Hand-over after the visit: FPV quadcopter, ten-inch class

The customer sells aircraft by catalogue to flying schools, clubs and small film crews. They want a ten-inch quadcopter flown through goggles, for race practice and longer camera flights. They plan 2,000 a year at a catalogue price near 450 dollars without battery.

**Must work with**
- Six-cell 22.2 V packs their customers own: 138 x 44 x 47 mm, 630 g, 4,500 mAh, XT90 plug.
- Electronics on the 30.5 mm square M3 pattern, and a video transmitter on 20 mm M2.
- A 19 mm wide pilot's camera with M2 threads in its sides.
- 10 x 5 inch propellers for an M5 shaft.

**Targets**
- Ready to fly with battery: 2.2 kg at most.
- Carries a 200 g action camera besides.
- Thrust at least five times the weight with that camera aboard, in bursts of 4 s.
- Structure good for 37 N upward at each rotor.
- Ten minutes' hover with the action camera.
- No more than 650 mm either way over the turning propellers, and 120 mm high without the action camera, to suit their carrying case.
- Pilot's camera adjustable from level to 35 degrees up.
- Students crash. Damage outboard of the body must be repairable at the field with hex keys, without soldering.
- Dry weather, -10 to 35 °C, landing on grass and grit.

**The maker**
A small machining and moulding shop that also assembles. It cannot work carbon-fibre laminate and has no balancing machine. Assembly is by hand, so they want few different parts and nothing that needs a third hand.

The designer's answer:

**What the weight asks of each rotor**

At the limit the aircraft weighs 2.2 kg plus a 0.2 kg camera, 23.5 N. Five times that is 118 N, or 29.4 N a rotor. The structure has its own case: 37 N upward at every rotor.

A 254 mm disc has 0.0507 m² of area. The ideal power for 29.4 N in still air is 29.4^1.5 / √(2 x 1.225 x 0.0507) = 452 W. If the propeller reaches 70 % of ideal, the shaft needs about 650 W.

**Fitting four ten-inch discs round a body**

I place the motors 336 mm apart across and 264 mm along, a diagonal of 427 mm. The discs then pass 9.6 mm apart fore and aft, and the whole span is 590 x 518 mm. A square X on the same diagonal would put the motors 302 mm apart each way. Its rear discs would pass 4 mm from the tail corners of a 52 mm wide body; the wide X leaves 16 mm.

The battery lies on top. Underneath, it would be the first thing to hit the ground. On top it costs something at the tail: the video antenna's head stays below the top of the pack, so the pack shades it straight ahead. The picture's range nose-on is to be tested, and a taller mast fitted if it falls short.

**Arms that can be thrown away**

One plate with all four arms would have fewer joints, but a single bent arm would scrap it. I use four separate arms, clamped between a 3 mm bottom plate above and a 3 mm clamp plate below. All four are one part, turned over for two corners, so one program makes 8,000 a year and a customer stocks one spare.

Carbon laminate is ruled out at this shop. The arm is 7075-T6, 6 mm thick and 16 mm wide. At 37 N the lever to the end of the plate's lobe is 140 mm, so the stress is 37 x 140 / (16 x 6² / 6) = 54 MPa. At the screw hole just inside, with no help from the lobe, it is 71 MPa. The alloy yields near 500 MPa. The tip rises 37 x 140³ / (3 x 71,700 x 288) = 1.6 mm. Phenolic laminate has about a tenth of the stiffness and would bend some 16 mm, so it loses here.

The bottom plate carries the arms' bending and is 6061-T6; I estimate 75 MPa in it, to be tested. The clamp plate, top plate, side panels and camera cheeks are phenolic laminate, which is half the weight of aluminium. It also insulates, and the panels stand 1 mm from the edges of the circuit boards. The flat frame parts are routed from sheet, so every form is a profile, a hole or a chamfered slot.

Each arm root has two M3 screws and an open fork round a third, which also holds the electronics. With two screws out and the third slackened, the arm slides off sideways. The motor unbolts, and its leads unplug on the arm. The tip reaches 8 mm beyond the motor can and shields it from a knock along the arm, though the propeller is hit first.

**Motor and propeller**

The drive is direct. I buy a wound stator, 31 x 15 mm, at 900 rpm/V and 0.0106 N m/A, because winding 8,000 a year by hand would break the price. The peak is 0.56 N m at 53 A and 13,200 rpm, or 774 W at the shaft, against the 650 W needed. The voltage is 13,200 / 900 + 53 x 0.048 = 17.2 V, which leaves room below 22.2 V as the pack sags.

The propeller has three blades. Two would need about 1.2 times the speed for the same thrust, and nearly all the battery's voltage. Two of each hand stand on the diagonals, so their torques cancel. They are moulded in PA6-GF30; whether 4,000 of each hand a year pays for the tools is still to be costed. A plain hexagon nut would need an 8 mm spanner in the field, so the propeller nut has a socket for a 4 mm hex key. The socket stands above the shaft's end, which makes the nut 12.5 mm high.

Thrust pulls the shaft upward. An end screw and washer take it straight into the lower 685 bearing, with 15 N of spring preload: 52 N in all. Pushed down, the bell lands on the rim of the base's tube after 0.3 mm, before it can touch the coils. The 7075 bell is pressed into a steel flux ring that carries fourteen magnets. The least press is 0.03 mm, and at -10 °C the aluminium gives up 11 x 10⁻⁶ x 34.5 x 30 = 0.011 mm of it.

**Current, heat and wires**

At peak the battery gives 4 x 53 x 17.2 / 22.2 = 164 A. The XT90 is specified for 90 A, and 180 A in bursts, so the flight controller throttles back after 5 s above 90 A. There is no main fuse, since a blown one would drop the aircraft; the plug is the isolator.

The speed controller and flight controller are both 42 mm wide and float on silicone grommets on four M3 screws. With their screws they stand 28 mm high, and standoffs of 32 mm clear them. A finned sink lies on the upper MOSFETs. Three 18 AWG leads run along each arm in a sleeve and enter through a hatch that is open below, so the side panels drop over soldered leads. Without a break in them, a damaged motor would need a soldering iron in the field. Each lead therefore has a 3.5 mm bullet connector on the arm, just outboard of the plates, specified for 40 A and for 60 A in bursts. Side by side the three take 14.8 mm of the arm's 16 mm, and at about 2 g each the twelve add 24 g. Two leads swapped would reverse the motor, so the halves are numbered in pairs, and each motor's direction is checked before its propeller goes on. The power socket stands on two standoffs of its own and rises through a window in the top plate. The plate lifts off with no wire on it.

**The nose**

The camera sits between two cheeks on its own M2 side screws, which are both pivot and clamp. Its axis is 14 mm above the deck, and the case meets the deck at 39 degrees up. Prongs on both plates reach ahead of the lens.

**Putting it together**

1. Press the nuts into the bottom plate and hang the clamp plate on slack stack screws. Slide in the arms and tighten.
2. Add standoffs, then the finished motors and the feet.
3. Fit the speed controller, video transmitter and power socket. Solder while every pad is open, plug in the motors, then add the flight controller and antennas.
4. Stand the camera cage and side panels in their slots. Two standoffs stop the panels leaning inward while the top plate comes down, so no third hand should be needed.
5. Fit pad, propellers, battery and straps.

**Check against the brief**

- Interfaces: met for the pack and its XT90 plug, the 30.5 and 20 mm patterns, the 19 mm camera and the M5 propeller.
- Hand assembly: planned without a third hand; to be tried.
- Mass, 2.2 kg: met on estimate. I budgeted 1,670 g; the aluminium arms and plate help bring the sum of the parts to about 1.9 kg. To be weighed.
- Action camera, 200 g: met. It goes on the pack under the front strap; with one 34 mm high, 64 mm of strap is left to lap.
- Thrust, five to one: at 70 % of ideal, 774 W gives 33 N a rotor, and 4 x 33 / 20.9 = 6.3. To be tested.
- Bursts of 4 s: not shown at full peak. The 164 A holds at 22.2 V, but below 20.3 V the same power takes more than the plug's 180 A. The flight controller must also cap the current there, which it doesn't do yet. Plug, connector, winding and MOSFET temperatures are to be tested.
- Structure, 37 N: met in the arms at 71 MPa, or 213 MPa if the hole's edge triples it, against a yield near 500 MPa; the bottom plate and the clamp plate are to be tested.
- Hover, ten minutes: I estimate 14 A in all at 5.2 N a rotor, and 80 % of the pack then lasts 0.8 x 4.5 / 14 x 60 = 15 minutes. To be flown.
- Size: met, 590 x 518 mm against 650, and 106 mm over the straps against 120.
- Camera tilt: met, level to 39 degrees against the 35 asked.
- Field repair: missed in part. Arms, motors and propellers change with hex keys alone, and the motor leads unplug by hand. Each spare arm comes with a self-adhesive foot to press on, each spare motor with its connector halves soldered on and numbered, and both with tape for the sleeve and the connectors. The propeller nut's hold and the connectors' grip are to be tested. A lead torn between its connector and the side panel, a run of some 60 mm, still has to be resoldered. Connectors at the hatch itself would cure that; their room there is still to be worked out, and the model doesn't have them. The dipole reaches 54 mm beyond each side of the body, and its cable ties need a cutter; a screwed clip must replace them.
- Temperature: the ring's press holds at -10 °C. I estimate the speed controller at 40 K above the air; to be tested at 35 °C.
- Grass and grit: to be tested. The motors are open and only the bearings have shields. The screw heads under the body clear flat ground by only 3.4 mm; if they catch, the feet must grow, and 13 mm of height is free.
- Price: not costed; the parts must be priced against the 450 dollars before release. One arm for four corners, bought stators and flat routed parts serve it.

Weak spots still open:
- Aluminium arms stay bent after a crash. The buyer is still to be asked how many spares the schools would carry.
- The flux ring works near saturation, at an estimated 1.9 T. The torque per ampere must be measured, and the ring thickened if it is low.
- The centre of mass lies about 5.5 mm aft. Sliding the pack 13.5 mm forward on its pad recovers 4.5 mm.
- Rotors are to be balanced to G6.3 with putty under the magnets, as much as each one needs, and the shop must send that out or buy a machine. That choice has to be made and priced before the first batch.

design.py (build123d, millimetres) builds the pieces and their assembly, and ends with product, the parts list, where each made piece names the folder of its shop programs. Its other words: bodies: what moves as one, the first standing still; joins: how the copies of a body hold; joints: a tree, each at 0 in the pose drawn; holds_by: the pair that keeps a setting, or hand, or load; stops: copies that meet at the end of a range; cables: drawn only; order: each copy with the way it comes from, and how far; show: about six seconds of the product at work; in_place: wound, tied or threaded where it sits; yearly: how many are made in a year; spec: the ratings, loads, sizes and flows of such a product; drives: what moves each axis; tools: tool points with their payload; balances: it walks, flies, swims or balances; tolerances: datums, sizes and fits that matter, by piece. Part 1 of 2:

FILE: design.py
"""Ten-inch FPV quadcopter. The nose points to -y, the aircraft's left is +x."""
import math

from build123d import *


# ---- Layout: a wide X with a motor diagonal of 427
MOTOR_X, MOTOR_Y = 168, 132
ARM_ANGLE = 35
ARM_LENGTH = MOTOR_X / math.cos(math.radians(ARM_ANGLE))
ARM_CROSSING = MOTOR_Y - MOTOR_X * math.tan(math.radians(ARM_ANGLE))  # where an arm's centre line meets the keel line
CORNERS = [(1, -1), (-1, -1), (-1, 1), (1, 1)]  # front left, front right, rear right, rear left
SIDES = (1, -1)
UP, DOWN = (Align.CENTER, Align.CENTER, Align.MIN), (Align.CENTER, Align.CENTER, Align.MAX)

# ---- Thicknesses and levels
FOOT_H, ARM_T, PLATE_T, THIN_T, PAD_T = 8, 6, 3, 2, 6
STANDOFF_D, STANDOFF_L, STANDOFF_THREAD = 5, 32, 9
ARM_Z = FOOT_H
CLAMP_Z = ARM_Z - PLATE_T
ARM_TOP = ARM_Z + ARM_T
DECK_Z = ARM_TOP + PLATE_T
ROOF_Z = DECK_Z + STANDOFF_L
PAD_Z = ROOF_Z + THIN_T
PACK_Z = PAD_Z + PAD_T

# ---- Holes and edges in the plates
M2_HOLE, M3_HOLE, PRESS_NUT_HOLE = 2.2, 3.2, 4.2
KEY_HOLE, HEAD_HOLE = 3, 6.5  # for a key to the camera's screws, and round the screws in the battery pad
M3_CORE, TAP_RUNOUT = 2.5, 2
EDGE_R, WINDOW_R = 1.5, 2
TAB_L, TAB_SHORT, SLOT_W, SLOT_L, RELIEF_D = 12, 0.1, 2.2, 13.5, 2.2
SLOT_LEAD_IN = 0.6  # on the inner face of both plates

# ---- Arms
ARM_W, ROOT_GAP, ROOT_CHAMFER = 16, 0.1, 4
MOTOR_PAD = [(-24, ARM_W / 2), (-12, 12.5), (14, 12.5)]  # from the motor's axis
ARM_TIP, ARM_TIP_R = 29, 4
GUARD_WINDOW = [(11, -10), (24.5, 0), (11, 10)]
MOTOR_PCD, MOTOR_CLEAR_D = 19, 8
WING_X, WING_Y, WING_KNEE = 12, 57, 40  # the root's wing under the fuselage
WING_SCREW = (18, 52)
LOBE_END, LOBE_SCREW, LOBE_R = 65, 58.5, 3  # along the arm
CROTCH_R, ARMPIT_R = 14, 4
FOOT_L, FOOT_W, FOOT_R, FOOT_AT = 28, 14, 4, -26

# ---- Fuselage
HALF_W, CLAMP_HALF_L = 26, 59
POST_X, NOSE_POST_Y, TAIL_POST_Y = 22, -87, 107
BAY_POST_Y, PANEL_PLAY = 63, 0.1  # the side panels stand upright against these standoffs while the roof comes down
BOTTOM_NOSE = [(0, -83), (6, -83), (9, -90.5), (14, -92), (14.5, -102), (20.5, -102), (HALF_W, -91)]
TOP_NOSE = [(0, -79), (5.5, -79), (7.5, -87), (14, -89), (14.5, -97), (20.5, -97), (HALF_W, -90)]
TAIL = [(HALF_W, 112), (16, 112), (13, 107), (0, 107)]
STACK_PITCH = 30.5  # standard 30.5 mm M3 stack pattern
CENTRE_HOLE_D = 10
BOTTOM_WINDOWS = [(0, -56, 12, 14), (0, 73.5, 12, 14)]  # x, y, width, length
CLAMP_WINDOW = (0, 45, 14, 18)
TOP_WINDOWS = [(0, -8, 12, 22), (0, 20, 12, 22), (0, 74, 20, 14)]  # the plate stays whole where the straps pull
PANEL_X, PANEL_FRONT, PANEL_REAR = 23, -83.5, 102
PANEL_TABS = (-68, 80)
VENT_H, VENT_PITCH, VENT_FIRST = 4, 9.5, 7
VENT_COLUMNS = [(-77, -55), (-49, -29), (29, 58), (66, 95)]
HATCH_FRONT, HATCH_REAR, HATCH_TOP, HATCH_R = -24, 24, 23.5, 5
HATCH_VENTS, HATCH_VENT_L, HATCH_VENT_H, HATCH_VENT_Z = (-10, 10), 13, 2.5, 27.5

# ---- Camera: 19 mm micro size, in a 20 mm gap
CAMERA_Y, CAMERA_Z = -72, 31
CAMERA_W, CAMERA_FRONT, CAMERA_BACK, CAMERA_THREAD = 19, 6, 10.5, 5
LENS_D, LENS_REACH, LENS_HOLDER_D, LENS_HOLDER_L, GLASS_D = 14, 18, 16, 4, 12.5
PUPIL_D, PUPIL_SINK, GLASS_RISE = 6, 0.6, 1
SHIM_D, SHIM_HOLE, SHIM_T = 10, 3, 0.5
CHEEK_X = CAMERA_W / 2 + SHIM_T + THIN_T / 2
CHEEK_FRONT, CHEEK_REAR, CHEEK_TAB = -86, -56, -72
CHEEK_WINDOW_L, CHEEK_WINDOW_H, CHEEK_WINDOWS = 20, 4, (5.5, 25)
TILT_DOWN, TILT_UP, TILT_RACE = 28.5, 39, 35  # where lens and case meet the bottom plate, and the steepest setting in use

# ---- Battery, pad and straps. The pack slides forward on the pad to trim the centre of mass, which lies 5.5 aft as it stands
PACK_W, PACK_L, PACK_H, PACK_Y, PACK_R = 44, 138, 47, 9.5, 2.5
PAD_W, PAD_FRONT, PAD_REAR, PAD_R, PAD_NOTCH_R = 50, -73, 88, 3, 1
STRAP_W, STRAP_T, STRAP_ROOM, STRAP_YS, STRAP_X, STRAP_NOTCH = 20, 1.2, 2, (-34, 46), 23, 23
# Of a strap's 350, the pack takes 202 and the buckle 6, and the rest lies back over the pack. With an action camera 34 high under it, 64 are left to lap
STRAP_L, BUCKLE_Z, BUCKLE_H = 350, 59, 8  # the buckle is on the right side
XT90_Y, XT90_W, XT90_T, XT90_KEY, XT90_PITCH, XT90_SCREWS = 96, 21, 10.4, 3, 11, 30  # XT90 panel plug
XT90_FLANGE, XT90_H, XT90_MATE, XT90_SHROUD, XT90_GRIP, XT90_CUP_D, XT90_CUP, PACK_PLUG_H = (37, 13, 3), 18, 10, 2, 0.04, 6.4, 7, 12
XT90_PLAY = 0.4  # round the flange, in the top plate's window
BALANCE_X, BALANCE_Z, BALANCE_BEND = -12, 62, 2.5  # JST-XH, seven pins, turned up against the pack

# ---- Motor, size 3115, twelve slots and fourteen poles
CAN_D, CAN_BORE, CAN_Z, CAN_L = 37.5, 34.5, 4.5, 22
STATOR_D, STATOR_BORE, STATOR_Z, STATOR_L, TEETH = 31, 14, 8, 15, 12
YOKE_D, TOOTH_W, SHOE_T, SHOE_GAP, END_TURN = 19, 2.4, 1, 1.6, 2.2
STATOR_TOP = STATOR_Z + STATOR_L
POLES, AIR_GAP, MAGNET_W, GLUE_GAP = 14, 0.25, 6.3, 0.03
POCKET_W, CLAW_H = 6.4, 1.5  # claws under the bell set the magnets on pitch
BEARING_D, BEARING_W, BEARING_PRESS, SHAFT_D = 11, 5, 0.012, 5  # 685ZZ in an N7 seat
SHIELD_BORE, INNER_RING_D, BALL_PCD, BALL_D, BALL_PLAY = 7.3, 6.9, 8, 1.6, 0.02
BASE_D, BASE_T, BASE_NECK_D, BASE_STEP_D, SCALLOP_R, SCALLOP_AT = 27, 4, 15.2, 9.5, 7, 16
BELL_UNDER, BELL_RIM, BELL_CROWN, BELL_TOP = 26, 28, 30, 31
BELL_HUB_D, BELL_RECESS_D, SPIGOT_PRESS = 14, 32.2, 0.08
BELL_VENTS, SPOKE_W, VENT_IN_R, VENT_OUT_R, VENT_CORNER = 5, 6, 8.5, 16, 1.6
FORK_W, FORK_FROM, FORK_TO, NOTCH_Z = 3, 12.5, 14.5, 26.4  # each spoke forks round a window that notches the rim
COLLAR_D, SEAT_D, SEAT_PRESS, SEAT_TOP, SHAFT_TOP, SHAFT_THREAD, SHAFT_TAP = 6.8, 5.5, 0.03, 30.7, 47, 10, 7
# Thrust goes from the end screw's washer straight into the lower bearing. A wave spring under the collar pulls the same way and preloads both:
# 15 N, and 10 to 17 N over the bearings' widths (0 to -0.12 each) and two turned lengths (0.05 each)
WAVE_D, WAVE_BORE, WAVE_FREE, WAVE_FITTED = 7, 5.3, 2.8, 1.7
BEARING_Z = STATOR_Z - BEARING_W
SHAFT_Z, COLLAR_Z = BEARING_Z, STATOR_TOP + WAVE_FITTED
JOURNAL_PLAY = 0.01  # the inner rings slide on the shaft
ROTOR_DROP, FACE_PLACE = 0.3, 0.05  # pressed down against its spring, the bell lands on the base's tube and stays off the coils
JOURNAL_D, TUBE_TOP = SHAFT_D - JOURNAL_PLAY, BELL_UNDER - ROTOR_DROP
LEAD_IN, SEAT_LEAD_IN, THREAD_LEAD_IN, WASHER_T = 0.3, 0.2, 0.5, 0.5
COIL_ROWS = [(9.6, 4.9, 1.7), (12, 6, END_TURN), (13.9, 6.8, END_TURN)]  # radius, width, end turn
OUTLET_AT, OUTLET_L = 12, 3
LEAD_D, LEAD_PITCH, LEAD_Z = 2.3, 2.4, 1.65  # 18 AWG silicone wire
SLEEVE_FROM, SLEEVE_TO, SLEEVE_WALL = 120, 178, 0.4
BULLET_FROM, BULLET_D, BULLET_L, BULLET_PITCH = 82, 4.8, 24, 5  # 3.5 mm bullet connectors in heat-shrink, side by side on the arm
LEADS_AT_NUT, HATCH_SWEEP = (-6.8, -4.4, 4.4), 7

# ---- Propeller, 10 x 5, three blades, for an M5 shaft
BLADES, HUB_D, HUB_H, HUB_BORE, EDGE_LAND, CAMBER = 3, 14, 8, 5.1, 0.7, 0.035
# radius, leading edge, trailing edge, height of the leading edge, of the trailing edge, thickness
BLADE_ROWS = [(4, 5.2, -5, 4.9, 2.5, 4.8), (12, 6.8, -5.4, 5.5, 1.7, 4.4), (21, 8.6, -7, 5.9, 0.9, 3.7),
              (30, 10, -10.5, 6.2, 0, 3.1), (39, 11, -14.4, 6.4, -0.9, 2.6), (48, 11.5, -16, 6.4, -1.3, 2.3),
              (58, 11.9, -15.3, 6.3, -0.8, 2.2), (70, 12, -13.9, 6.2, -0.1, 2.0), (84, 11.8, -12.2, 6.0, 0.6, 1.8),
              (98, 11.1, -10.4, 5.7, 1.4, 1.6), (112, 9.6, -8.5, 5.4, 2.2, 1.4), (127, 7, -6.5, 5.0, 2.9, 1.2)]
ROOT_R = 1  # blend from blade to hub; the root bears 680 N and about 30 MPa at 13,200 rpm
HUB_CORE_AT, HUB_CORE_D, HUB_CORE_H = 4.8, 2.2, 6  # cored from below between the roots
BLADE_AT = {-1: 270, 1: 90}
NUT_Z = BELL_TOP + HUB_H
PROP_NUT_D, PROP_NUT_FLANGE_D, PROP_NUT_H, PROP_NUT_THREAD, PROP_NUT_KEY = 8, 11.8, 12.5, 8.5, 4

BOARD_T, BOARD_W, BOARD_R, BOARD_HOLE = 1.6, 42, 3, 4
ESC_FRONT, ESC_REAR = -38, 46
GROMMET_D, GROMMET_SHORT, GROMMET_LONG = 6.4, 3.2, 5.2
GROMMET_H = GROMMET_SHORT + BOARD_T + GROMMET_LONG
PRESS_NUT_H, STACK_SCREW_L = 1.5, 40
STACK_Z = DECK_Z + PRESS_NUT_H
ESC_Z = STACK_Z + GROMMET_SHORT
FC_Z = STACK_Z + GROMMET_H + GROMMET_LONG
PHASE_X, PHASE_YS, PHASE_HOLE = 19.2, (3, 9, 21), 1.5
SUPPLY_X, SUPPLY_Y, SUPPLY_D, SUPPLY_HOLE = 10, 35, 5.5, 3.5  # 10 AWG silicone wire
BUS_POST, BUS_POST_HOLE = (10.4, 15.5), 2.8
CAP_D, CAP_L, CAP_Y, CAP_PITCH, CAP_WIRE, CAP_HOLE, CAP_HOLE_Y = 12.5, 20, 35, 5, 0.6, 0.9, 32
CAP_BED = 0.1  # silicone between the can and the board
FET_X, FET_YS, FET_SIZE, TAPE_T = 14.2, (3, 9, 22), (5.9, 5.1, 1), 0.5  # 5 x 6 SON package
SINK_W, SINK_L, SINK_H, SINK_BASE, SINK_ARCH_W, SINK_ARCH_H = 33, 50, 5, 2, 22, 0.8
FINS, FIN_T, SINK_NOTCH_X, SINK_NOTCH_W, SINK_NOTCH_R = 11, 1, 7.5, 7.2, 1.6
SOCKET_DEPTH, SOCKET_H, SOCKET_PITCH, PLUG_OUT, SIGNAL_D = 4.3, 2.9, 1, 2, 0.8  # JST-SH with 30 AWG wire
CAMERA_SOCKET_X, BUZZER_SOCKET_X, VIDEO_SOCKET_X, RADIO_SOCKET_X = 4.5, -4.5, 4.5, -5
VTX_Y, VTX_W, VTX_PITCH, VTX_LEG, VTX_H = 73.5, 28, 20, 3, 9  # standard 20 mm M2 pattern
RECEIVER_Y, RECEIVER_SIZE = 95.5, (18, 11, 4)
BUZZER_X, BUZZER_Y, BUZZER_D, BUZZER_H = -9, -44, 9, 5.5

# ---- Antenna holder
HOLDER_H, HOLDER_SHELF, HOLDER_WALL, HOLDER_DRAFT, HOLDER_GRIP = 24, 10, 1.6, 1, 0.4
DIPOLE_Y, DIPOLE_SPAN, DIPOLE_D, DIPOLE_CAP_D, DIPOLE_CAP_L, DIPOLE_HUB_D, DIPOLE_HUB_L = 7, 160, 1, 2, 14, 4, 50
JAW_PINCH, JAW_H, JAW_L, JAW_AT = 0.5, 4, 8, 12
TIE_AT, TIE_W, TIE_T, TIE_PLAY, TIE_HEAD = 5, 2.5, 1, 0.25, 4
WEB_T, WEB_OFFSET, COAX_SLOT = 2.4, 1.5, 2  # webs from both sleeves to the mast's socket
MAST_Y, MAST_D, MAST_L, MAST_SOCKET_H, MAST_HEAD_D, MAST_HEAD_H = 14, 4, 40, 10, 13, 14  # video antenna


# ================================================================ places
def mirrored(half):
    """A whole outline from its +x half, which starts and ends on the keel line."""
    return half[1:-1] + [(-x, y) for x, y in reversed(half[1:-1])]


def arm_point(along, across=0, corner=(1, 1)):
    """Where a point of an arm lies in the frame."""
    c, s = math.cos(math.radians(ARM_ANGLE)), math.sin(math.radians(ARM_ANGLE))
    return corner[0] * (along * c - across * s), corner[1] * (ARM_CROSSING + along * s + across * c)


def on_arm(x, y):
    """Where a point of the frame lies on the rear left arm."""
    c, s = math.cos(math.radians(ARM_ANGLE)), math.sin(math.radians(ARM_ANGLE))
    return x * c + (y - ARM_CROSSING) * s, (y - ARM_CROSSING) * c - x * s


def arm_edge(across):
    """Where an edge of the rear left arm leaves the side of the fuselage."""
    a = math.radians(ARM_ANGLE)
    return HALF_W, ARM_CROSSING + HALF_W * math.tan(a) + across / math.cos(a)


def four(x, y):
    return [(sx * x, sy * y) for sx, sy in CORNERS]


def pair(x, y):
    return [(side * x, y) for side in SIDES]


def corners_at(sketch, points):
    return [v for v in sketch.vertices() if any(math.dist((v.X, v.Y), p) < 0.01 for p in points)]


CROTCH, ARMPIT = arm_edge(-ARM_W / 2), arm_edge(ARM_W / 2)
LOBE = [CROTCH, arm_point(LOBE_END, -ARM_W / 2), arm_point(LOBE_END, ARM_W / 2), ARMPIT]
LOBES = [(x, -y) for x, y in reversed(LOBE)] + LOBE
STACK_SCREWS = four(STACK_PITCH / 2, STACK_PITCH / 2)
LOBE_SCREWS = four(*arm_point(LOBE_SCREW))
FRONT_WINGS, REAR_WINGS = pair(WING_SCREW[0], -WING_SCREW[1]), pair(*WING_SCREW)
END_POSTS = pair(POST_X, NOSE_POST_Y) + pair(POST_X, TAIL_POST_Y)
BAY_POSTS = pair(PANEL_X - THIN_T / 2 - PANEL_PLAY - STANDOFF_D / 2, BAY_POST_Y)
POWER_POSTS = pair(XT90_SCREWS / 2, XT90_Y)
INNER_POSTS = BAY_POSTS + FRONT_WINGS
POSTS = END_POSTS + INNER_POSTS
PRESS_NUTS = LOBE_SCREWS + REAR_WINGS + STACK_SCREWS
TAB_SLOTS = [p for y in PANEL_TABS for p in pair(PANEL_X, y)] + pair(CHEEK_X, CHEEK_TAB)
PAD_SIDE = [(PAD_W / 2, PAD_FRONT, PAD_R),
            *[(width / 2, y + end * STRAP_NOTCH / 2, PAD_NOTCH_R) for y in STRAP_YS for width, end in ((PAD_W, -1), (PACK_W, -1), (PACK_W, 1), (PAD_W, 1))],
            (PAD_W / 2, PAD_REAR, PAD_R)]
PAD_OUTLINE = PAD_SIDE + [(-x, y, radius) for x, y, radius in reversed(PAD_SIDE)]
FETS = [p for y in FET_YS for p in four(FET_X, y)]
VTX_SCREWS = [(x, VTX_Y + y) for x, y in four(VTX_PITCH / 2, VTX_PITCH / 2)]


# ================================================================ frame
def lobed_outline(nose, tail):
    """A plate with four lobes that lie along the arms."""
    with BuildSketch() as outline:
        Polygon(*mirrored(nose + LOBES + tail), align=None)
        fillet(corners_at(outline, four(*CROTCH)), CROTCH_R)
        fillet(corners_at(outline, four(*ARMPIT)), ARMPIT_R)
        fillet(corners_at(outline, four(*LOBE[1]) + four(*LOBE[2])), LOBE_R)
        fillet(corners_at(outline, mirrored(nose + tail)), EDGE_R)
    return outline.sketch


def windows(rows):
    with BuildSketch() as cut:
        for x, y, width, length in rows:
            with Locations(*{(x, y), (-x, y)}):
                RectangleRounded(width, length, WINDOW_R)
    return cut.sketch


def tabbed_outline(front, rear, tabs):
    """An upright plate between the bottom and top plates, with relieved tabs into both."""
    low, high = TAB_SHORT - PLATE_T, STANDOFF_L + THIN_T - TAB_SHORT
    with BuildSketch() as outline:
        with Locations(((front + rear) / 2, STANDOFF_L / 2)):
            RectangleRounded(rear - front, STANDOFF_L, EDGE_R)
        with Locations(*[(y, (low + high) / 2) for y in tabs]):
            RectangleRounded(TAB_L, high - low, LEAD_IN * 2)
        with Locations(*[(y + side * (TAB_L + RELIEF_D) / 2, z) for y in tabs for side in SIDES for z in (0, STANDOFF_L)]):
            Circle(RELIEF_D / 2, mode=Mode.SUBTRACT)
    return outline.sketch


def slot_mouths(plate, z):
    """The edges of the tab slots on a plate's face at z."""
    return [edge for edge in plate.edges().filter_by_position(Axis.Z, z - 0.01, z + 0.01)
            if any(abs(edge.center().X - x) < SLOT_W and abs(edge.center().Y - y) <= SLOT_L / 2 + 0.01 for x, y in TAB_SLOTS)]


def make_arm():
    """The same arm serves all four corners, turned over for two. Its root butts against its neighbours."""
    root = [on_arm(*p) for p in [ARMPIT, (HALF_W, WING_Y), (WING_X, WING_Y), (WING_X, WING_KNEE), (ROOT_GAP, WING_KNEE - WING_X),
                                 (ROOT_GAP, ROOT_CHAMFER), (ROOT_CHAMFER, ROOT_GAP), (HALF_W, ROOT_GAP), CROTCH]]
    pad = [(ARM_LENGTH + x, -y) for x, y in MOTOR_PAD] + [(ARM_LENGTH + ARM_TIP, 0)] + [(ARM_LENGTH + x, y) for x, y in reversed(MOTOR_PAD)]
    with BuildPart() as arm:
        with BuildSketch() as outline:
            Polygon(*root, *pad, align=None)
            fillet(corners_at(outline, root[-1:]), CROTCH_R)
            fillet(corners_at(outline, root[:1] + root[3:4]), ARMPIT_R)
            fillet(corners_at(outline, root[1:3] + root[4:8]), EDGE_R)
            fillet(corners_at(outline, pad[:3] + pad[4:]), 2 * ARM_TIP_R)
            fillet(corners_at(outline, pad[3:4]), ARM_TIP_R)
        extrude(amount=ARM_T)
        with BuildSketch() as guard:
            Polygon(*[(ARM_LENGTH + x, y) for x, y in GUARD_WINDOW], align=None)
            fillet(guard.vertices(), VENT_CORNER)
        extrude(amount=ARM_T, mode=Mode.SUBTRACT)
        with Locations((ARM_LENGTH, 0)):
            Hole(MOTOR_CLEAR_D / 2)
            with PolarLocations(MOTOR_PCD / 2, 4, 45):  # standard 19 mm M3 motor pattern
                Hole(M3_HOLE / 2)
        with Locations((LOBE_SCREW, 0), on_arm(*WING_SCREW)):
            Hole(M3_HOLE / 2)
        with BuildSketch(), Locations(on_arm(0, STACK_PITCH / 2)):  # a fork round the stack screw: with two screws out the arm slides off sideways
            SlotCenterToCenter(STACK_PITCH, M3_HOLE, rotation=-ARM_ANGLE)
        extrude(amount=ARM_T, mode=Mode.SUBTRACT)
    return arm.part


def make_bottom_plate():
    with BuildPart() as plate:
        extrude(lobed_outline(BOTTOM_NOSE, TAIL), amount=PLATE_T)
        extrude(windows(BOTTOM_WINDOWS), amount=PLATE_T, mode=Mode.SUBTRACT)
        with BuildSketch():
            Circle(CENTRE_HOLE_D / 2)
            with Locations(*TAB_SLOTS):
                SlotOverall(SLOT_L, SLOT_W, rotation=90)
        extrude(amount=PLATE_T, mode=Mode.SUBTRACT)
        chamfer(slot_mouths(plate, PLATE_T), SLOT_LEAD_IN)
        with Locations(*POSTS, *POWER_POSTS):
            Hole(M3_HOLE / 2)
        with Locations(*PRESS_NUTS):
            Hole(PRESS_NUT_HOLE / 2)
        with Locations(*VTX_SCREWS):
            Hole(M2_HOLE / 2)
    return plate.part


def make_clamp_plate():
    x, y, width, length = CLAMP_WINDOW
    with BuildPart() as plate:
        extrude(lobed_outline([(0, -CLAMP_HALF_L), (HALF_W, -CLAMP_HALF_L)], [(HALF_W, CLAMP_HALF_L), (0, CLAMP_HALF_L)]), amount=PLATE_T)
        extrude(windows([(x, side * y, width, length) for side in SIDES]), amount=PLATE_T, mode=Mode.SUBTRACT)
        Hole(CENTRE_HOLE_D / 2)
        with Locations(*LOBE_SCREWS, *FRONT_WINGS, *REAR_WINGS, *STACK_SCREWS):
            Hole(M3_HOLE / 2)
    return plate.part


def make_top_plate():
    with BuildPart() as plate:
        with BuildSketch() as outline:
            Polygon(*mirrored(TOP_NOSE + TAIL), align=None)
            with Locations(*[p for y in STRAP_YS for p in pair(HALF_W, y)]):
                Rectangle(2 * (HALF_W - STRAP_X), STRAP_NOTCH, mode=Mode.SUBTRACT)
            fillet(outline.vertices(), RELIEF_D / 2)
        extrude(amount=THIN_T)
        extrude(windows(TOP_WINDOWS), amount=THIN_T, mode=Mode.SUBTRACT)
        with BuildSketch():
            with Locations(*TAB_SLOTS):
                SlotOverall(SLOT_L, SLOT_W, rotation=90)
            with Locations((0, XT90_Y)):  # the plate lifts off over the power socket, and no wire hangs on it
                RectangleRounded(XT90_FLANGE[0] + 2 * XT90_PLAY, XT90_FLANGE[1] + 2 * XT90_PLAY, 2 * WINDOW_R)
        extrude(amount=THIN_T, mode=Mode.SUBTRACT)
        chamfer(slot_mouths(plate, 0), SLOT_LEAD_IN)
        with Locations(*POSTS):
            Hole(M3_HOLE / 2)
    return plate.part


def make_side_panel():
    """x runs along the fuselage, y up from the bottom plate. The hatch is open below, so the panel drops over the soldered motor leads."""
    with BuildPart() as panel:
        extrude(tabbed_outline(PANEL_FRONT, PANEL_REAR, PANEL_TABS), amount=THIN_T)
        with BuildSketch():
            for front, rear in VENT_COLUMNS:
                with Locations(((front + rear) / 2, VENT_FIRST + VENT_PITCH)), GridLocations(1, VENT_PITCH, 1, 3):
                    RectangleRounded(rear - front, VENT_H, RELIEF_D / 2)
            with Locations(((HATCH_FRONT + HATCH_REAR) / 2, 0)):
                RectangleRounded(HATCH_REAR - HATCH_FRONT, 2 * HATCH_TOP, HATCH_R)
            with Locations(*[(y, HATCH_VENT_Z) for y in HATCH_VENTS]):
                SlotOverall(HATCH_VENT_L, HATCH_VENT_H)
            with Locations(*[(y, STANDOFF_L) for y in STRAP_YS]):
                RectangleRounded(STRAP_NOTCH, 2 * STRAP_ROOM, RELIEF_D / 2)
            with Locations((CAMERA_Y, CAMERA_Z - DECK_Z)):
                Circle(KEY_HOLE / 2)
        extrude(amount=THIN_T, mode=Mode.SUBTRACT)
        fillet([edge for edge in panel.edges().filter_by(Axis.Z) if min(math.dist((edge.center().X, edge.center().Y), (y, 0)) for y in (HATCH_FRONT, HATCH_REAR)) < 0.01], EDGE_R)
    return panel.part


def make_camera_cheek():
    with BuildPart() as cheek:
        extrude(tabbed_outline(CHEEK_FRONT, CHEEK_REAR, [CHEEK_TAB]), amount=THIN_T)
        with BuildSketch():
            with Locations(*[((CHEEK_FRONT + CHEEK_REAR) / 2, z) for z in CHEEK_WINDOWS]):
                RectangleRounded(CHEEK_WINDOW_L, CHEEK_WINDOW_H, EDGE_R)
        extrude(amount=THIN_T, mode=Mode.SUBTRACT)
        with Locations((CAMERA_Y, CAMERA_Z - DECK_Z)):
            Hole(M2_HOLE / 2)
    return cheek.part


def blind_m3(mouth, way, depth):
    """The half section of a blind M3 thread from its mouth to the axis, with the tap drill's run-out and point."""
    floor = depth + TAP_RUNOUT
    return [(r, mouth + way * z) for r, z in [(1.5, 0), (1.5, depth), (M3_CORE / 2, depth), (M3_CORE / 2, floor), (0, floor + M3_CORE / 2 * math.tan(math.radians(20)))]]


def make_standoff():
    r = STANDOFF_D / 2
    with BuildPart() as post:
        with BuildSketch(Plane.XZ) as section:
            Polygon(*reversed(blind_m3(0, 1, STANDOFF_THREAD)), (r, 0), (r, STANDOFF_L), *blind_m3(STANDOFF_L, -1, STANDOFF_THREAD), align=None)
            chamfer(corners_at(section, [(r, 0), (r, STANDOFF_L)]), LEAD_IN)
        revolve(axis=Axis.Z)
    return post.part


def make_foot():
    with BuildPart() as foot:
        with BuildSketch():
            RectangleRounded(FOOT_L, FOOT_W, FOOT_R)
        extrude(amount=FOOT_H)
    return foot.part


def make_battery_pad():
    with BuildPart() as pad:
        with BuildSketch() as outline:
            Polygon(*[(x, y) for x, y, _ in PAD_OUTLINE], align=None)
            for radius in (PAD_R, PAD_NOTCH_R):
                fillet(corners_at(outline, [(x, y) for x, y, r in PAD_OUTLINE if r == radius]), radius)
        extrude(amount=PAD_T)
        with Locations(*INNER_POSTS):
            Hole(HEAD_HOLE / 2)
    return pad.part


def make_camera_shim():
    with BuildPart() as shim:
        with BuildSketch():
            Circle(SHIM_D / 2)
            Circle(SHIM_HOLE / 2, mode=Mode.SUBTRACT)
        extrude(amount=SHIM_T)
    return shim.part


def make_antenna_holder():
    """Slides onto the tail standoffs. Two webs under the shelf brace the mast's socket, and two cable ties hold the dipole down in its jaws.
    The mould parts at the top of the shelf, and the walls lean away from there."""
    lean = math.tan(math.radians(HOLDER_DRAFT))
    shelf = Plane.XY.offset(HOLDER_SHELF)
    sleeve_r, socket_r = STANDOFF_D / 2 + HOLDER_WALL + 0.2, MAST_D / 2 + HOLDER_WALL + 0.2
    back = DIPOLE_Y + DIPOLE_HUB_D / 2 + TIE_T + HOLDER_WALL + 2 * TIE_PLAY
    tubes = ((pair(POST_X, 0), sleeve_r, STANDOFF_D, HOLDER_H - HOLDER_SHELF), ([(0, MAST_Y)], socket_r, MAST_D, MAST_SOCKET_H))
    with BuildPart() as holder:
        with BuildSketch(shelf) as outline:
            Polygon(*mirrored([(0, -2), (POST_X, -2), (POST_X + 2, 0), (POST_X + 2, back), (POST_X / 2, back), (socket_r / 2, MAST_Y + 3), (0, MAST_Y + 3)]), align=None)
            fillet(corners_at(outline, pair(POST_X + 2, back)), WINDOW_R)
        extrude(amount=-HOLDER_WALL)
        with BuildSketch(shelf):
            for side in SIDES:
                SlotArc(Edge.make_line((side * POST_X, WEB_OFFSET), (side * WEB_OFFSET, MAST_Y + WEB_OFFSET / 2)), WEB_T)
        extrude(amount=-HOLDER_SHELF, taper=HOLDER_DRAFT)
        for spots, r, _, up in tubes:
            with Locations(*[(x, y, HOLDER_SHELF) for x, y in spots]):
                Cone(r, r - up * lean, up, align=UP)
                Cone(r - HOLDER_SHELF * lean, r, HOLDER_SHELF, align=DOWN)
        with BuildSketch(shelf):
            with Locations((0, DIPOLE_Y)), GridLocations(2 * JAW_AT, DIPOLE_HUB_D - JAW_PINCH + HOLDER_WALL, 2, 2):
                Rectangle(JAW_L, HOLDER_WALL)
        extrude(amount=JAW_H, taper=HOLDER_DRAFT)
        for spots, _, d, up in tubes:
            r = (d - HOLDER_GRIP) / 2
            with Locations(*[(x, y, HOLDER_SHELF) for x, y in spots]):
                Cone(r, r + up * lean * 0.6, up, align=UP, mode=Mode.SUBTRACT)
                Cone(r + HOLDER_SHELF * lean * 0.6, r, HOLDER_SHELF, align=DOWN, mode=Mode.SUBTRACT)
        with BuildSketch(), Locations((0, MAST_Y - socket_r)):  # the mast's lead comes in from the front
            Rectangle(COAX_SLOT, 2 * socket_r)
        extrude(amount=HOLDER_SHELF - HOLDER_WALL, taper=HOLDER_DRAFT, mode=Mode.SUBTRACT)
        with BuildSketch(shelf):
            with Locations((0, DIPOLE_Y)), GridLocations(2 * TIE_AT, DIPOLE_HUB_D + TIE_T, 2, 2):
                Rectangle(TIE_W + 2 * TIE_PLAY, TIE_T + 2 * TIE_PLAY)
        extrude(amount=-HOLDER_WALL, mode=Mode.SUBTRACT)
    return holder.part


# ================================================================ motor; most pieces have their origin on the arm's top face
def make_motor_base():
    """Four tapped lugs, and a tube that carries the stator outside and both bearings inside. Its rim is the rotor's lower stop."""
    seat, tube, step = (BEARING_D - BEARING_PRESS) / 2, STATOR_BORE / 2 - GLUE_GAP, BASE_STEP_D / 2
    with BuildPart() as base:
        with BuildSketch(Plane.XZ) as section:
            Polygon((seat, 0), (BASE_D / 2, 0), (BASE_D / 2, BASE_T), (BASE_NECK_D / 2, BASE_T), (BASE_NECK_D / 2, STATOR_Z), (tube, STATOR_Z), (tube, TUBE_TOP),
                    (seat, TUBE_TOP), (seat, STATOR_TOP - BEARING_W), (step, STATOR_TOP - BEARING_W), (step, STATOR_Z), (seat, STATOR_Z), align=None)
            chamfer(corners_at(section, [(seat, 0), (BASE_D / 2, 0), (BASE_D / 2, BASE_T), (tube, TUBE_TOP), (seat, TUBE_TOP)]), LEAD_IN)
        revolve(axis=Axis.Z)
        with PolarLocations(SCALLOP_AT, 4):
            Cylinder(SCALLOP_R, BASE_T, align=UP, mode=Mode.SUBTRACT)
        with PolarLocations(MOTOR_PCD / 2, 4, 45):  # standard 19 mm M3 motor pattern
            Cylinder(1.5, BASE_T, align=UP, mode=Mode.SUBTRACT)
    return base.part


def make_bell():
    seat, spigot, hub, recess = SEAT_D / 2, (CAN_BORE + SPIGOT_PRESS) / 2, BELL_HUB_D / 2, BELL_RECESS_D / 2
    can_top, claw_z = CAN_Z + CAN_L, STATOR_TOP - CLAW_H
    with BuildPart() as bell:
        with BuildSketch(Plane.XZ) as section:
            Polygon((seat, BELL_UNDER), (recess, BELL_UNDER), (recess, claw_z), (spigot - LEAD_IN, claw_z), (spigot - LEAD_IN, STATOR_TOP), (spigot, STATOR_TOP + LEAD_IN),
                    (spigot, can_top), (CAN_D / 2, can_top), (CAN_D / 2, BELL_RIM), (VENT_OUT_R + 1, BELL_RIM), (hub, BELL_CROWN), (hub, BELL_TOP), (seat, BELL_TOP), align=None)
            chamfer(corners_at(section, [(CAN_D / 2, BELL_RIM), (hub, BELL_TOP), (seat, BELL_UNDER)]), LEAD_IN)
        revolve(axis=Axis.Z)
        extrude(bell_vents(), amount=BELL_TOP, mode=Mode.SUBTRACT)
        with BuildSketch(), PolarLocations((FORK_FROM + FORK_TO) / 2, BELL_VENTS):
            SlotCenterToCenter(FORK_TO - FORK_FROM, FORK_W)
        extrude(amount=BELL_TOP, mode=Mode.SUBTRACT)
        with BuildSketch(Plane.XY.offset(NOTCH_Z)), PolarLocations(FORK_TO, BELL_VENTS):
            Rectangle(CAN_D / 2, FORK_W, align=(Align.MIN, Align.CENTER))
        extrude(amount=BELL_TOP, mode=Mode.SUBTRACT)
        with BuildSketch(Plane.XY.offset(claw_z)), PolarLocations(spigot, POLES):
            Rectangle(POCKET_W, POCKET_W)
        extrude(amount=CLAW_H, mode=Mode.SUBTRACT)
    return bell.part


def bell_vents():
    with BuildSketch() as vents:
        Circle(VENT_OUT_R)
        Circle(VENT_IN_R, mode=Mode.SUBTRACT)
        with PolarLocations(VENT_OUT_R, BELL_VENTS):
            Rectangle(2 * VENT_OUT_R, SPOKE_W, mode=Mode.SUBTRACT)
        fillet(vents.vertices(), VENT_CORNER)
    return vents.sketch


def make_flux_ring():
    with BuildPart() as ring:
        with BuildSketch(Plane.XZ) as section:
            Polygon((CAN_BORE / 2, CAN_Z), (CAN_D / 2, CAN_Z), (CAN_D / 2, CAN_Z + CAN_L), (CAN_BORE / 2, CAN_Z + CAN_L), align=None)
            chamfer(corners_at(section, [(CAN_BORE / 2, CAN_Z + CAN_L)]), LEAD_IN)
        revolve(axis=Axis.Z)
    return ring.part


def make_motor_shaft():
    """Journal for both bearings and the wave spring, collar, press seat for the bell, and the M5 propeller thread."""
    r, journal, collar, seat = SHAFT_D / 2, JOURNAL_D / 2, COLLAR_D / 2, (SEAT_D + SEAT_PRESS) / 2
    with BuildPart() as shaft:
        with BuildSketch(Plane.XZ) as section:
            Polygon(*reversed(blind_m3(SHAFT_Z, 1, SHAFT_TAP)), (journal, SHAFT_Z), (journal, COLLAR_Z), (collar, COLLAR_Z), (collar, BELL_UNDER), (seat, BELL_UNDER),
                    (seat, SEAT_TOP), (r, SEAT_TOP), (r, SHAFT_TOP), (0, SHAFT_TOP), align=None)
            chamfer(corners_at(section, [(journal, SHAFT_Z)]), LEAD_IN)
            chamfer(corners_at(section, [(seat, SEAT_TOP)]), SEAT_LEAD_IN)
            chamfer(corners_at(section, [(r, SHAFT_TOP)]), THREAD_LEAD_IN)
        revolve(axis=Axis.Z)
    return shaft.part


def make_magnet():
    with BuildPart() as magnet:
        with BuildSketch(Plane.XY.offset(STATOR_Z)):
            Circle(CAN_BORE / 2 - GLUE_GAP)
            Circle(STATOR_D / 2 + AIR_GAP, mode=Mode.SUBTRACT)
            Rectangle(CAN_D, MAGNET_W, align=(Align.MIN, Align.CENTER), mode=Mode.INTERSECT)
        extrude(amount=STATOR_L)
    return magnet.part


def make_stator_core():
    with BuildPart() as core:
        with BuildSketch(Plane.XY.offset(STATOR_Z)):
            Circle(STATOR_D / 2)
            Circle(STATOR_D / 2 - SHOE_T, mode=Mode.SUBTRACT)
            with PolarLocations(STATOR_D / 2, TEETH, 180 / TEETH):
                Rectangle(4 * SHOE_T, SHOE_GAP, mode=Mode.SUBTRACT)
            with PolarLocations(STATOR_D / 4, TEETH):
                Rectangle(STATOR_D / 2 - SHOE_T, TOOTH_W)
            Circle(YOKE_D / 2)
            Circle(STATOR_BORE / 2, mode=Mode.SUBTRACT)
        extrude(amount=STATOR_L)
    return core.part


def make_winding():
    """Twelve coils, the ring of wires that links them, and the outlet where the three leads begin."""
    under = STATOR_Z - END_TURN
    with BuildPart() as coil:
        for r, width, turn in COIL_ROWS:
            with BuildSketch(Plane.YZ.offset(r)), Locations((0, STATOR_Z + STATOR_L / 2)):
                RectangleRounded(width, STATOR_L + 2 * turn, 0.4 * width)
        loft()
        with Locations((0, 0, STATOR_Z)):
            Box(2 * STATOR_D, TOOTH_W, STATOR_L, align=UP, mode=Mode.SUBTRACT)
    with BuildPart() as winding:
        with PolarLocations(0, TEETH):
            add(coil.part)
        with BuildSketch(Plane.XY.offset(under + 0.4)):
            Circle(YOKE_D / 2 + 1.5)
            Circle(YOKE_D / 2 - 1, mode=Mode.SUBTRACT)
        extrude(amount=END_TURN - 0.8)
        with Locations((-OUTLET_AT, 0, LEAD_Z - LEAD_PITCH / 2)):
            Box(OUTLET_L, 3 * LEAD_PITCH, under + 0.8 - LEAD_Z + LEAD_PITCH / 2, align=UP)
    return winding.part


def make_ring(outside, bore, height):
    with BuildPart() as ring:
        Cylinder(outside / 2, height, align=UP)
        Hole(bore / 2)
    return ring.part


def make_outer_ring():
    """With both shields, and between them the caged row of balls as one ring"""
    with BuildPart() as ring:
        add(make_ring(BEARING_D, SHIELD_BORE, BEARING_W))
        with Locations((0, 0, BEARING_W / 2)):
            Torus(BALL_PCD / 2, BALL_D / 2)
    return ring.part


def make_inner_ring():
    with BuildPart() as ring:
        add(make_ring(INNER_RING_D, SHAFT_D, BEARING_W))
        with Locations((0, 0, BEARING_W / 2)):
            Torus(BALL_PCD / 2, BALL_D / 2 + BALL_PLAY, mode=Mode.SUBTRACT)
    return ring.part


# ================================================================ propellers
def blade_line(row, hand, lift=0.0):
    """Points across a blade from edge to edge: its camber line, or with lift +1 or -1 its upper or lower face."""
    r, lead, trail, lead_z, trail_z, thick = row
    points = []
    for u in (0, 0.08, 0.3, 0.55, 0.8, 1):
        arch = CAMBER * (lead - trail) * 4 * u * (1 - u) * min(r / 40, 1)
        half = EDGE_LAND / 2 + (thick - EDGE_LAND) / 2 * 2.6 * math.sqrt(u) * (1 - u)
        points.append(Vector(r, hand * (lead + (trail - lead) * u), lead_z + (trail_z - lead_z) * u + arch + lift * half))
    return points


def make_propeller(hand):
    """hand 1 turns anticlockwise from above, -1 clockwise."""
    with BuildPart() as blade:
        sections = []
        for row in BLADE_ROWS:
            upper, lower = blade_line(row, hand, 1), blade_line(row, hand, -1)
            with BuildLine(mode=Mode.PRIVATE) as airfoil:
                Spline(*upper)
                Line(upper[-1], lower[-1])
                Spline(*reversed(lower))
                Line(lower[0], upper[0])
            sections.append(Face(airfoil.wire()))
        loft(sections)
    with BuildPart() as propeller:
        Cylinder(HUB_D / 2, HUB_H, rotation=(0, 0, 180 / BLADES), align=UP)
        with PolarLocations(0, BLADES):
            add(blade.part)
        fillet([edge for edge in propeller.edges().filter_by(GeomType.BSPLINE) if math.hypot(edge.center().X, edge.center().Y) < HUB_D / 2 + ROOT_R], ROOT_R)
        Hole(HUB_BORE / 2)
        with PolarLocations(HUB_CORE_AT, BLADES, 180 / BLADES):
            Cone(HUB_CORE_D / 2, HUB_CORE_D / 2 - 0.1, HUB_CORE_H, align=UP, mode=Mode.SUBTRACT)
    return propeller.part


# Two propellers of each hand, on the diagonals, so that their torques cancel
def make_propeller_cw():
    return make_propeller(-1)


def make_propeller_ccw():
    return make_propeller(1)


# ================================================================ boards
def make_board(front, rear):
    with BuildPart() as board:
        with BuildSketch(), Locations((0, (front + rear) / 2)):
            RectangleRounded(BOARD_W, rear - front, BOARD_R)
        extrude(amount=BOARD_T)
        with Locations(*STACK_SCREWS):
            Hole(BOARD_HOLE / 2)
    return board.part


def make_speed_controller():
    with BuildPart() as board:
        add(make_board(ESC_FRONT, ESC_REAR))
        with Locations(*pair(CAP_PITCH / 2, CAP_HOLE_Y)):
            Hole(CAP_HOLE / 2)
        with Locations(*pair(SUPPLY_X, SUPPLY_Y)):
            Hole(SUPPLY_HOLE / 2)
        with Locations(*four(*BUS_POST)):
            Hole(BUS_POST_HOLE / 2)
        with Locations(*[p for y in PHASE_YS for p in four(PHASE_X, y)]):
            Hole(PHASE_HOLE / 2)
    return board.part


def sink_section():
    """Across the heat sink: a foot on each row of MOSFETs, an arch over the gate drivers, and the fins."""
    with BuildSketch() as section:
        Rectangle(SINK_W, SINK_BASE, align=(Align.CENTER, Align.MIN))
        with GridLocations((SINK_W - FIN_T) / (FINS - 1), 1, FINS, 1):
            Rectangle(FIN_T, SINK_H, align=(Align.CENTER, Align.MIN))
        Rectangle(SINK_ARCH_W, 2 * SINK_ARCH_H, mode=Mode.SUBTRACT)
    return section.sketch


def make_heat_sink():
    """The fins run with the airflow. The notches clear the grommets, which locate it, and the bus posts."""
    with BuildPart() as sink:
        extrude(Plane.XZ * sink_section(), amount=SINK_L / 2, both=True)
        with BuildSketch(), Locations(*four(SINK_W / 2, STACK_PITCH / 2)):
            RectangleRounded(SINK_W - 2 * SINK_NOTCH_X, SINK_NOTCH_W, SINK_NOTCH_R)
        extrude(amount=SINK_H, mode=Mode.SUBTRACT)
    return sink.part


def make_flight_controller():
    return make_board(-BOARD_W / 2, BOARD_W / 2)


# ================================================================ bought parts
def make_screw(d, length, head_d, head_h, key, button=False):
    with BuildPart() as screw:
        with BuildSketch(Plane.XZ):
            with BuildLine():
                Polyline((head_d / 2, 0.15 * head_h), (head_d / 2, 0), (d / 2, 0), (d / 2, 0.12 * d - length), (0.38 * d, -length), (0, -length), (0, head_h), (0.26 * head_d, head_h))
                if button:
                    RadiusArc((0.26 * head_d, head_h), (head_d / 2, 0.15 * head_h), 0.5 * head_d)
                else:
                    Polyline((0.26 * head_d, head_h), (0.45 * head_d, head_h), (head_d / 2, 0.9 * head_h), (head_d / 2, 0.15 * head_h))
            make_face()
        revolve(axis=Axis.Z)
        with BuildSketch(Plane.XY.offset(head_h)):
            RegularPolygon(key / 2, 6, major_radius=False)
        extrude(amount=-0.55 * head_h, mode=Mode.SUBTRACT)
    return screw.part


def make_lock_nut(d, flats, hex_h, height):
    with BuildPart() as nut:
        with BuildSketch():
            RegularPolygon(flats / 2, 6, major_radius=False)
        extrude(amount=hex_h)
        Cylinder(0.47 * flats, height, align=UP)
        fillet(nut.edges().sort_by(Axis.Z)[-1], 0.1 * flats)
        Hole(d / 2)
    return nut.part


def make_propeller_nut():
    """The shaft ends below a socket for a hex key, so that a propeller changes without a spanner."""
    with BuildPart() as nut:
        Cylinder(PROP_NUT_D / 2, PROP_NUT_H, align=UP)
        fillet(nut.edges().sort_by(Axis.Z)[-1], 0.1 * PROP_NUT_D)
        Cylinder(PROP_NUT_FLANGE_D / 2, 0.8, align=UP)
        with Locations((0, 0, 0.8)):
            Cone(PROP_NUT_FLANGE_D / 2, PROP_NUT_D / 2, 0.8, align=UP)
        Cylinder(SHAFT_D / 2, PROP_NUT_THREAD, align=UP, mode=Mode.SUBTRACT)
        with BuildSketch(Plane.XY.offset(PROP_NUT_H)):
            RegularPolygon(PROP_NUT_KEY / 2, 6, major_radius=False)
        extrude(amount=PROP_NUT_THREAD - PROP_NUT_H, mode=Mode.SUBTRACT)
    return nut.part


def make_hex_standoff():
    with BuildPart() as post:
        with BuildSketch():
            RegularPolygon(STANDOFF_D / 2, 6, major_radius=False)
        extrude(amount=STANDOFF_L)
        with Locations(Plane.YX, Plane.XY.offset(STANDOFF_L)):
            Hole(1.5, STANDOFF_THREAD + TAP_RUNOUT)
    return post.part


def make_block(width, length, height):
    with BuildPart() as block:
        Box(width, length, height, align=UP)
    return block.part


def make_press_nut():
    with BuildPart() as nut:
        Cylinder(3.15, PRESS_NUT_H, align=UP)
        Cylinder(PRESS_NUT_HOLE / 2, 0.9, align=DOWN)
        Hole(1.5)
    return nut.part


def make_grommet():
    with BuildPart() as grommet:
        Cylinder(GROMMET_D / 2, GROMMET_H, align=UP)
        with BuildSketch(Plane.XY.offset(GROMMET_SHORT)):
            Circle(GROMMET_D)
            Circle(BOARD_HOLE / 2, mode=Mode.SUBTRACT)
        extrude(amount=BOARD_T, mode=Mode.SUBTRACT)
        Hole(1.5)
    return grommet.part


def make_socket(pins):
    """A side-entry JST-SH socket with its plug in it; the mouth lies on y = 0 and faces -y."""
    with BuildPart() as socket:
        with Locations((0, SOCKET_DEPTH / 2)):
            Box((pins + 2) * SOCKET_PITCH, SOCKET_DEPTH, SOCKET_H, align=UP)
        with Locations((0, -PLUG_OUT / 2, SOCKET_H / 2)):
            Box((pins + 1) * SOCKET_PITCH, PLUG_OUT, SOCKET_H - 0.6)
    return socket.part


def make_capacitor():
    """Lies on the speed controller between the battery leads and floats with it, its legs bent down into the board."""
    leg_z = CAP_BED + CAP_D / 2
    with BuildPart() as capacitor:
        with BuildSketch(Plane.XZ.offset(-CAP_Y)), Locations((0, leg_z)):
            Circle(CAP_D / 2)
        extrude(amount=-CAP_L)
        fillet(capacitor.edges().filter_by(GeomType.CIRCLE), 0.6)
        for x, y in pair(CAP_PITCH / 2, CAP_HOLE_Y):
            with BuildLine() as leg:
                FilletPolyline((x, CAP_Y + 1, leg_z), (x, y, leg_z), (x, y, -BOARD_T - 1), radius=1.5)
            with BuildSketch(Plane(origin=leg.line @ 0, z_dir=leg.line % 0)):
                Circle(CAP_WIRE / 2)
            sweep(path=leg.line)
    return capacitor.part


def make_camera():
    """The origin lies on the tilt axis."""
    with BuildPart() as camera:
        with BuildSketch(Plane.XZ.offset(CAMERA_FRONT)):
            RectangleRounded(CAMERA_W, CAMERA_W, 1.5)
        extrude(amount=-CAMERA_FRONT - CAMERA_BACK)
        for d, reach in ((LENS_HOLDER_D, CAMERA_FRONT + LENS_HOLDER_L), (LENS_D, LENS_REACH)):
            with BuildSketch(Plane.XZ):
                Circle(d / 2)
            extrude(amount=reach)
        with BuildSketch(Plane.XZ.offset(LENS_REACH)):
            Circle(GLASS_D / 2)
        extrude(amount=-1, mode=Mode.SUBTRACT)
        with Locations(Plane.YZ.offset(CAMERA_W / 2), Plane.ZY.offset(CAMERA_W / 2)):
            Hole(1, CAMERA_THREAD)
    return camera.part

def make_lens():
    """A domed front glass with a groove round its domed pupil."""
    rim, crest = (GLASS_D / 2, -LENS_REACH), (PUPIL_D / 2, -LENS_REACH - GLASS_RISE)
    pupil = (crest[0] - PUPIL_SINK, crest[1] + PUPIL_SINK)
    with BuildPart() as lens:
        with BuildSketch():
            with BuildLine():
                Polyline(rim, (GLASS_D / 2, 1 - LENS_REACH), (0, 1 - LENS_REACH), (0, crest[1]))
                TangentArc((0, crest[1]), pupil, tangent=(1, 0))
                Line(pupil, crest)
                RadiusArc(crest, rim, -GLASS_D)
            make_face()
        revolve(axis=Axis.Y)
    return lens.part


def make_video_transmitter():
    with BuildPart() as unit:
        with BuildSketch(Plane.XY.offset(VTX_LEG)):
            RectangleRounded(VTX_W, VTX_W, 2)
        extrude(amount=VTX_H - VTX_LEG)
        with Locations((0, 0, VTX_H)), GridLocations(3, 1, 8, 1):
            Box(1.5, VTX_W, 2, align=DOWN, mode=Mode.SUBTRACT)
        with GridLocations(VTX_PITCH, VTX_PITCH, 2, 2):
            Cylinder(2, VTX_LEG, align=UP)
            Cylinder(1, VTX_LEG + 3, align=UP, mode=Mode.SUBTRACT)
    return unit.part


def make_receiver():
    with BuildPart() as unit:
        Box(*RECEIVER_SIZE, align=UP)
        fillet(unit.edges().filter_by(Axis.X), 1)
    return unit.part


def make_buzzer():
    with BuildPart() as unit:
        Cylinder(BUZZER_D / 2, BUZZER_H, align=UP)
        with Locations((0, 0, BUZZER_H)):
            Hole(1, 2)
    return unit.part


def make_dipole():
    with BuildPart() as dipole:
        Cylinder(DIPOLE_D / 2, DIPOLE_SPAN, rotation=(0, 90, 0))
        Cylinder(DIPOLE_HUB_D / 2, DIPOLE_HUB_L, rotation=(0, 90, 0))
        with Locations(*pair((DIPOLE_SPAN - DIPOLE_CAP_L) / 2, 0)):
            Cylinder(DIPOLE_CAP_D / 2, DIPOLE_CAP_L, rotation=(0, 90, 0))
    return dipole.part


def make_cable_tie():
    """Drawn tight round the dipole's hub and the holder's shelf, with its head on top. The origin lies on the dipole's axis."""
    r = DIPOLE_HUB_D / 2
    with BuildPart() as tie:
        with BuildSketch(Plane.YZ) as loop:
            with Locations((0, r + TIE_T)):
                Rectangle(TIE_HEAD, TIE_HEAD - TIE_T)
            for grown, mode in ((TIE_T, Mode.ADD), (0, Mode.SUBTRACT)):
                Circle(r + grown, mode=mode)
                Rectangle(2 * (r + grown), r + HOLDER_WALL + grown, align=(Align.CENTER, Align.MAX), mode=mode)
            fillet(loop.vertices().group_by(Axis.Y)[0], TIE_T)
        extrude(amount=TIE_W / 2, both=True)
    return tie.part


def make_video_antenna():
    with BuildPart() as antenna:
        with Locations((0, 0, MAST_L)):
            Cylinder(MAST_HEAD_D / 2, MAST_HEAD_H, align=UP)
        fillet(antenna.edges().filter_by(GeomType.CIRCLE), 3)
        Cylinder(MAST_D / 2, MAST_L, align=UP)
    return antenna.part


def make_battery():
    with BuildPart() as pack:
        Box(PACK_W, PACK_L, PACK_H, align=UP)
        fillet(pack.edges().filter_by(Axis.Z) + pack.edges().group_by(Axis.Z)[-1], PACK_R)
    return pack.part


def make_balance_plug():
    with BuildPart() as plug:
        with Locations((0, BALANCE_BEND, BALANCE_BEND)):
            Box(17.5, 4, 7.5, align=UP)
        with BuildSketch(Plane.XZ), GridLocations(2.5, 1, 7, 1):
            Circle(0.7)
        revolve(axis=Axis((0, 0, BALANCE_BEND), (1, 0, 0)), revolution_arc=90)
    return plug.part


def strap_section(layers):
    """What lies within so many layers of webbing round the pack and the top plate."""
    top, grown = PACK_Z + PACK_H, layers * STRAP_T
    side = [(STRAP_X + grown, ROOF_Z - grown), (STRAP_X + grown, PAD_Z), (PACK_W / 2 + grown, top + grown)]
    with BuildSketch() as section:
        Polygon(*side, *[(-x, z) for x, z in reversed(side)], align=None)
        fillet(corners_at(section, pair(*side[2])), PACK_R + grown)
        if grown:
            fillet(corners_at(section, pair(*side[0])), grown)
    return section.sketch


def make_strap():
    """Round the battery and under the top plate, through its buckle on the right side, and back over the battery on itself."""
    with BuildPart() as strap:
        with BuildSketch(Plane.XZ):
            add(strap_section(2))
            with Locations((0, BUCKLE_Z)):
                Rectangle(2 * PACK_W, BUCKLE_Z, align=(Align.CENTER, Align.MAX), mode=Mode.SUBTRACT)
            add(strap_section(1))
            add(strap_section(0), mode=Mode.SUBTRACT)
        extrude(amount=STRAP_W / 2, both=True)
        with Locations((-STRAP_X, 0, BUCKLE_Z)):
            Box(3 * STRAP_T, STRAP_W + 4, BUCKLE_H, align=(Align.MAX, Align.CENTER, Align.MIN))
    return strap.part


def xt90_section(play=0.0):
    """The keyed section of an XT90 plug: two corners are cut off."""
    with BuildSketch() as section:
        Rectangle(XT90_W - play, XT90_T - play)
        chamfer(section.vertices().group_by(Axis.X)[0], XT90_KEY - play / 3)
    return section.sketch


def make_power_socket():
    """Stands on two standoffs of its own. The leads are laid sideways into its solder cups."""
    with BuildPart() as socket:
        with BuildSketch():
            RectangleRounded(*XT90_FLANGE[:2], 2 * WINDOW_R)
        extrude(amount=XT90_FLANGE[2])
        extrude(xt90_section(), amount=XT90_H)
        extrude(Pos(Z=XT90_H) * xt90_section(XT90_SHROUD), amount=-XT90_MATE, mode=Mode.SUBTRACT)
        with Locations(*pair(XT90_PITCH / 2, 0)):
            Cylinder(XT90_CUP_D / 2, XT90_CUP, align=DOWN)
        with Locations(*pair(XT90_SCREWS / 2, 0)):
            Hole(M3_HOLE / 2)
    return socket.part


def make_battery_plug():
    with BuildPart() as plug:
        extrude(xt90_section(), amount=PACK_PLUG_H)
        extrude(xt90_section(XT90_SHROUD - XT90_GRIP), amount=-XT90_MATE)
    return plug.part


def make_lead_sleeve():
    with BuildPart() as sleeve:
        with BuildSketch(Plane.YZ.offset(SLEEVE_FROM)), Locations((0, LEAD_Z)):
            SlotOverall(2 * (LEAD_PITCH + LEAD_Z), 2 * LEAD_Z)
            SlotOverall(2 * (LEAD_PITCH + LEAD_Z - SLEEVE_WALL), 2 * (LEAD_Z - SLEEVE_WALL), mode=Mode.SUBTRACT)
        extrude(amount=SLEEVE_TO - SLEEVE_FROM)
    return sleeve.part


def make_lead_connector():
    """Both halves, plugged together. The origin lies on the arm, at the end towards the fuselage."""
    with BuildPart() as connector:
        with BuildSketch(Plane.YZ), Locations((0, BULLET_D / 2)):
            RectangleRounded(BULLET_D, BULLET_D, BULLET_D / 3)
        extrude(amount=BULLET_L)
    return connector.part


# ================================================================ assembly
def heading(corner):
    """The way that an arm points, in degrees from +x."""
    return math.degrees(math.atan2(corner[1] * math.sin(math.radians(ARM_ANGLE)), corner[0] * math.cos(math.radians(ARM_ANGLE))))


def along_arm(corner, along, z):
    return Location((*arm_point(along, 0, corner), z), (0, 0, heading(corner)))


def upright(x):
    """For a panel or cheek that stands on the bottom plate, its middle at x."""
    return Location(Plane(origin=(x - THIN_T / 2, 0, DECK_Z), x_dir=(0, 1, 0), z_dir=(1, 0, 0)))


def sideways(side, x):
    """On the camera's tilt axis, looking outward."""
    return Location((side * x, CAMERA_Y, CAMERA_Z), (0, side * 90, 0))


def from_below(x, y, z):
    return Location((x, y, z), (180, 0, 0))


ARMS = [along_arm(c, 0, ARM_Z) if c[0] == c[1] else along_arm(c, 0, ARM_TOP) * Rot(180, 0, 0) for c in CORNERS]
MOTORS = [along_arm(c, ARM_LENGTH, ARM_TOP) for c in CORNERS]
ROTORS = [Location((sx * MOTOR_X, sy * MOTOR_Y, ARM_TOP), (0, 0, BLADE_AT[sy])) for sx, sy in CORNERS]
BEARINGS = [motor * Pos(Z=z) for motor in MOTORS for z in (BEARING_Z, STATOR_TOP - BEARING_W)]
ESC_TOP, FC_TOP, FC_EDGE = ESC_Z + BOARD_T, FC_Z + BOARD_T, BOARD_W / 2
FET_TOP = ESC_TOP + FET_SIZE[2]
PACK_REAR, PLUG_TOP, CUP_Z = PACK_Y + PACK_L / 2, ROOF_Z + XT90_H + PACK_PLUG_H, ROOF_Z - XT90_CUP + SUPPLY_D / 2
SHELF_Z = DECK_Z + HOLDER_SHELF
DIPOLE_AT = (0, TAIL_POST_Y + DIPOLE_Y, SHELF_Z + DIPOLE_HUB_D / 2)
MAST_AT = (0, TAIL_POST_Y + MAST_Y, SHELF_Z - HOLDER_WALL)

if __name__ == "__main__":
    arm, panel, cheek, standoff, foot, shim = make_arm(), make_side_panel(), make_camera_cheek(), make_standoff(), make_foot(), make_camera_shim()
    base, bell, flux_ring, shaft, magnet = make_motor_base(), make_bell(), make_flux_ring(), make_motor_shaft(), make_magnet()
    core, winding, sleeve, connector = make_stator_core(), make_winding(), make_lead_sleeve(), make_lead_connector()
    propeller_cw, propeller_ccw, propeller_nut = make_propeller_cw(), make_propeller_ccw(), make_propeller_nut()
    outer_ring, inner_ring, washer = make_outer_ring(), make_inner_ring(), make_ring(7, 3.2, WASHER_T)
    button = {length: make_screw(3, length, 5.7, 1.65, 2, button=True) for length in (6, 8, 14, 20, STACK_SCREW_L)}
    cap = {length: make_screw(3, length, 5.5, 3, 2.5) for length in (8, 10)}
    wave_spring, hex_standoff, cable_tie = make_ring(WAVE_D, WAVE_BORE, WAVE_FITTED), make_hex_standoff(), make_cable_tie()
    mosfet, tape = make_block(*FET_SIZE), make_block(*FET_SIZE[:2], TAPE_T)
    small = {length: make_screw(2, length, 3.8, 2, 1.5) for length in (6, 8)}
    press_nut, stack_nut = make_press_nut(), make_lock_nut(3, 5.5, 2.4, 4)
    grommet, strap, socket_8, socket_4 = make_grommet(), make_strap(), make_socket(8), make_socket(4)
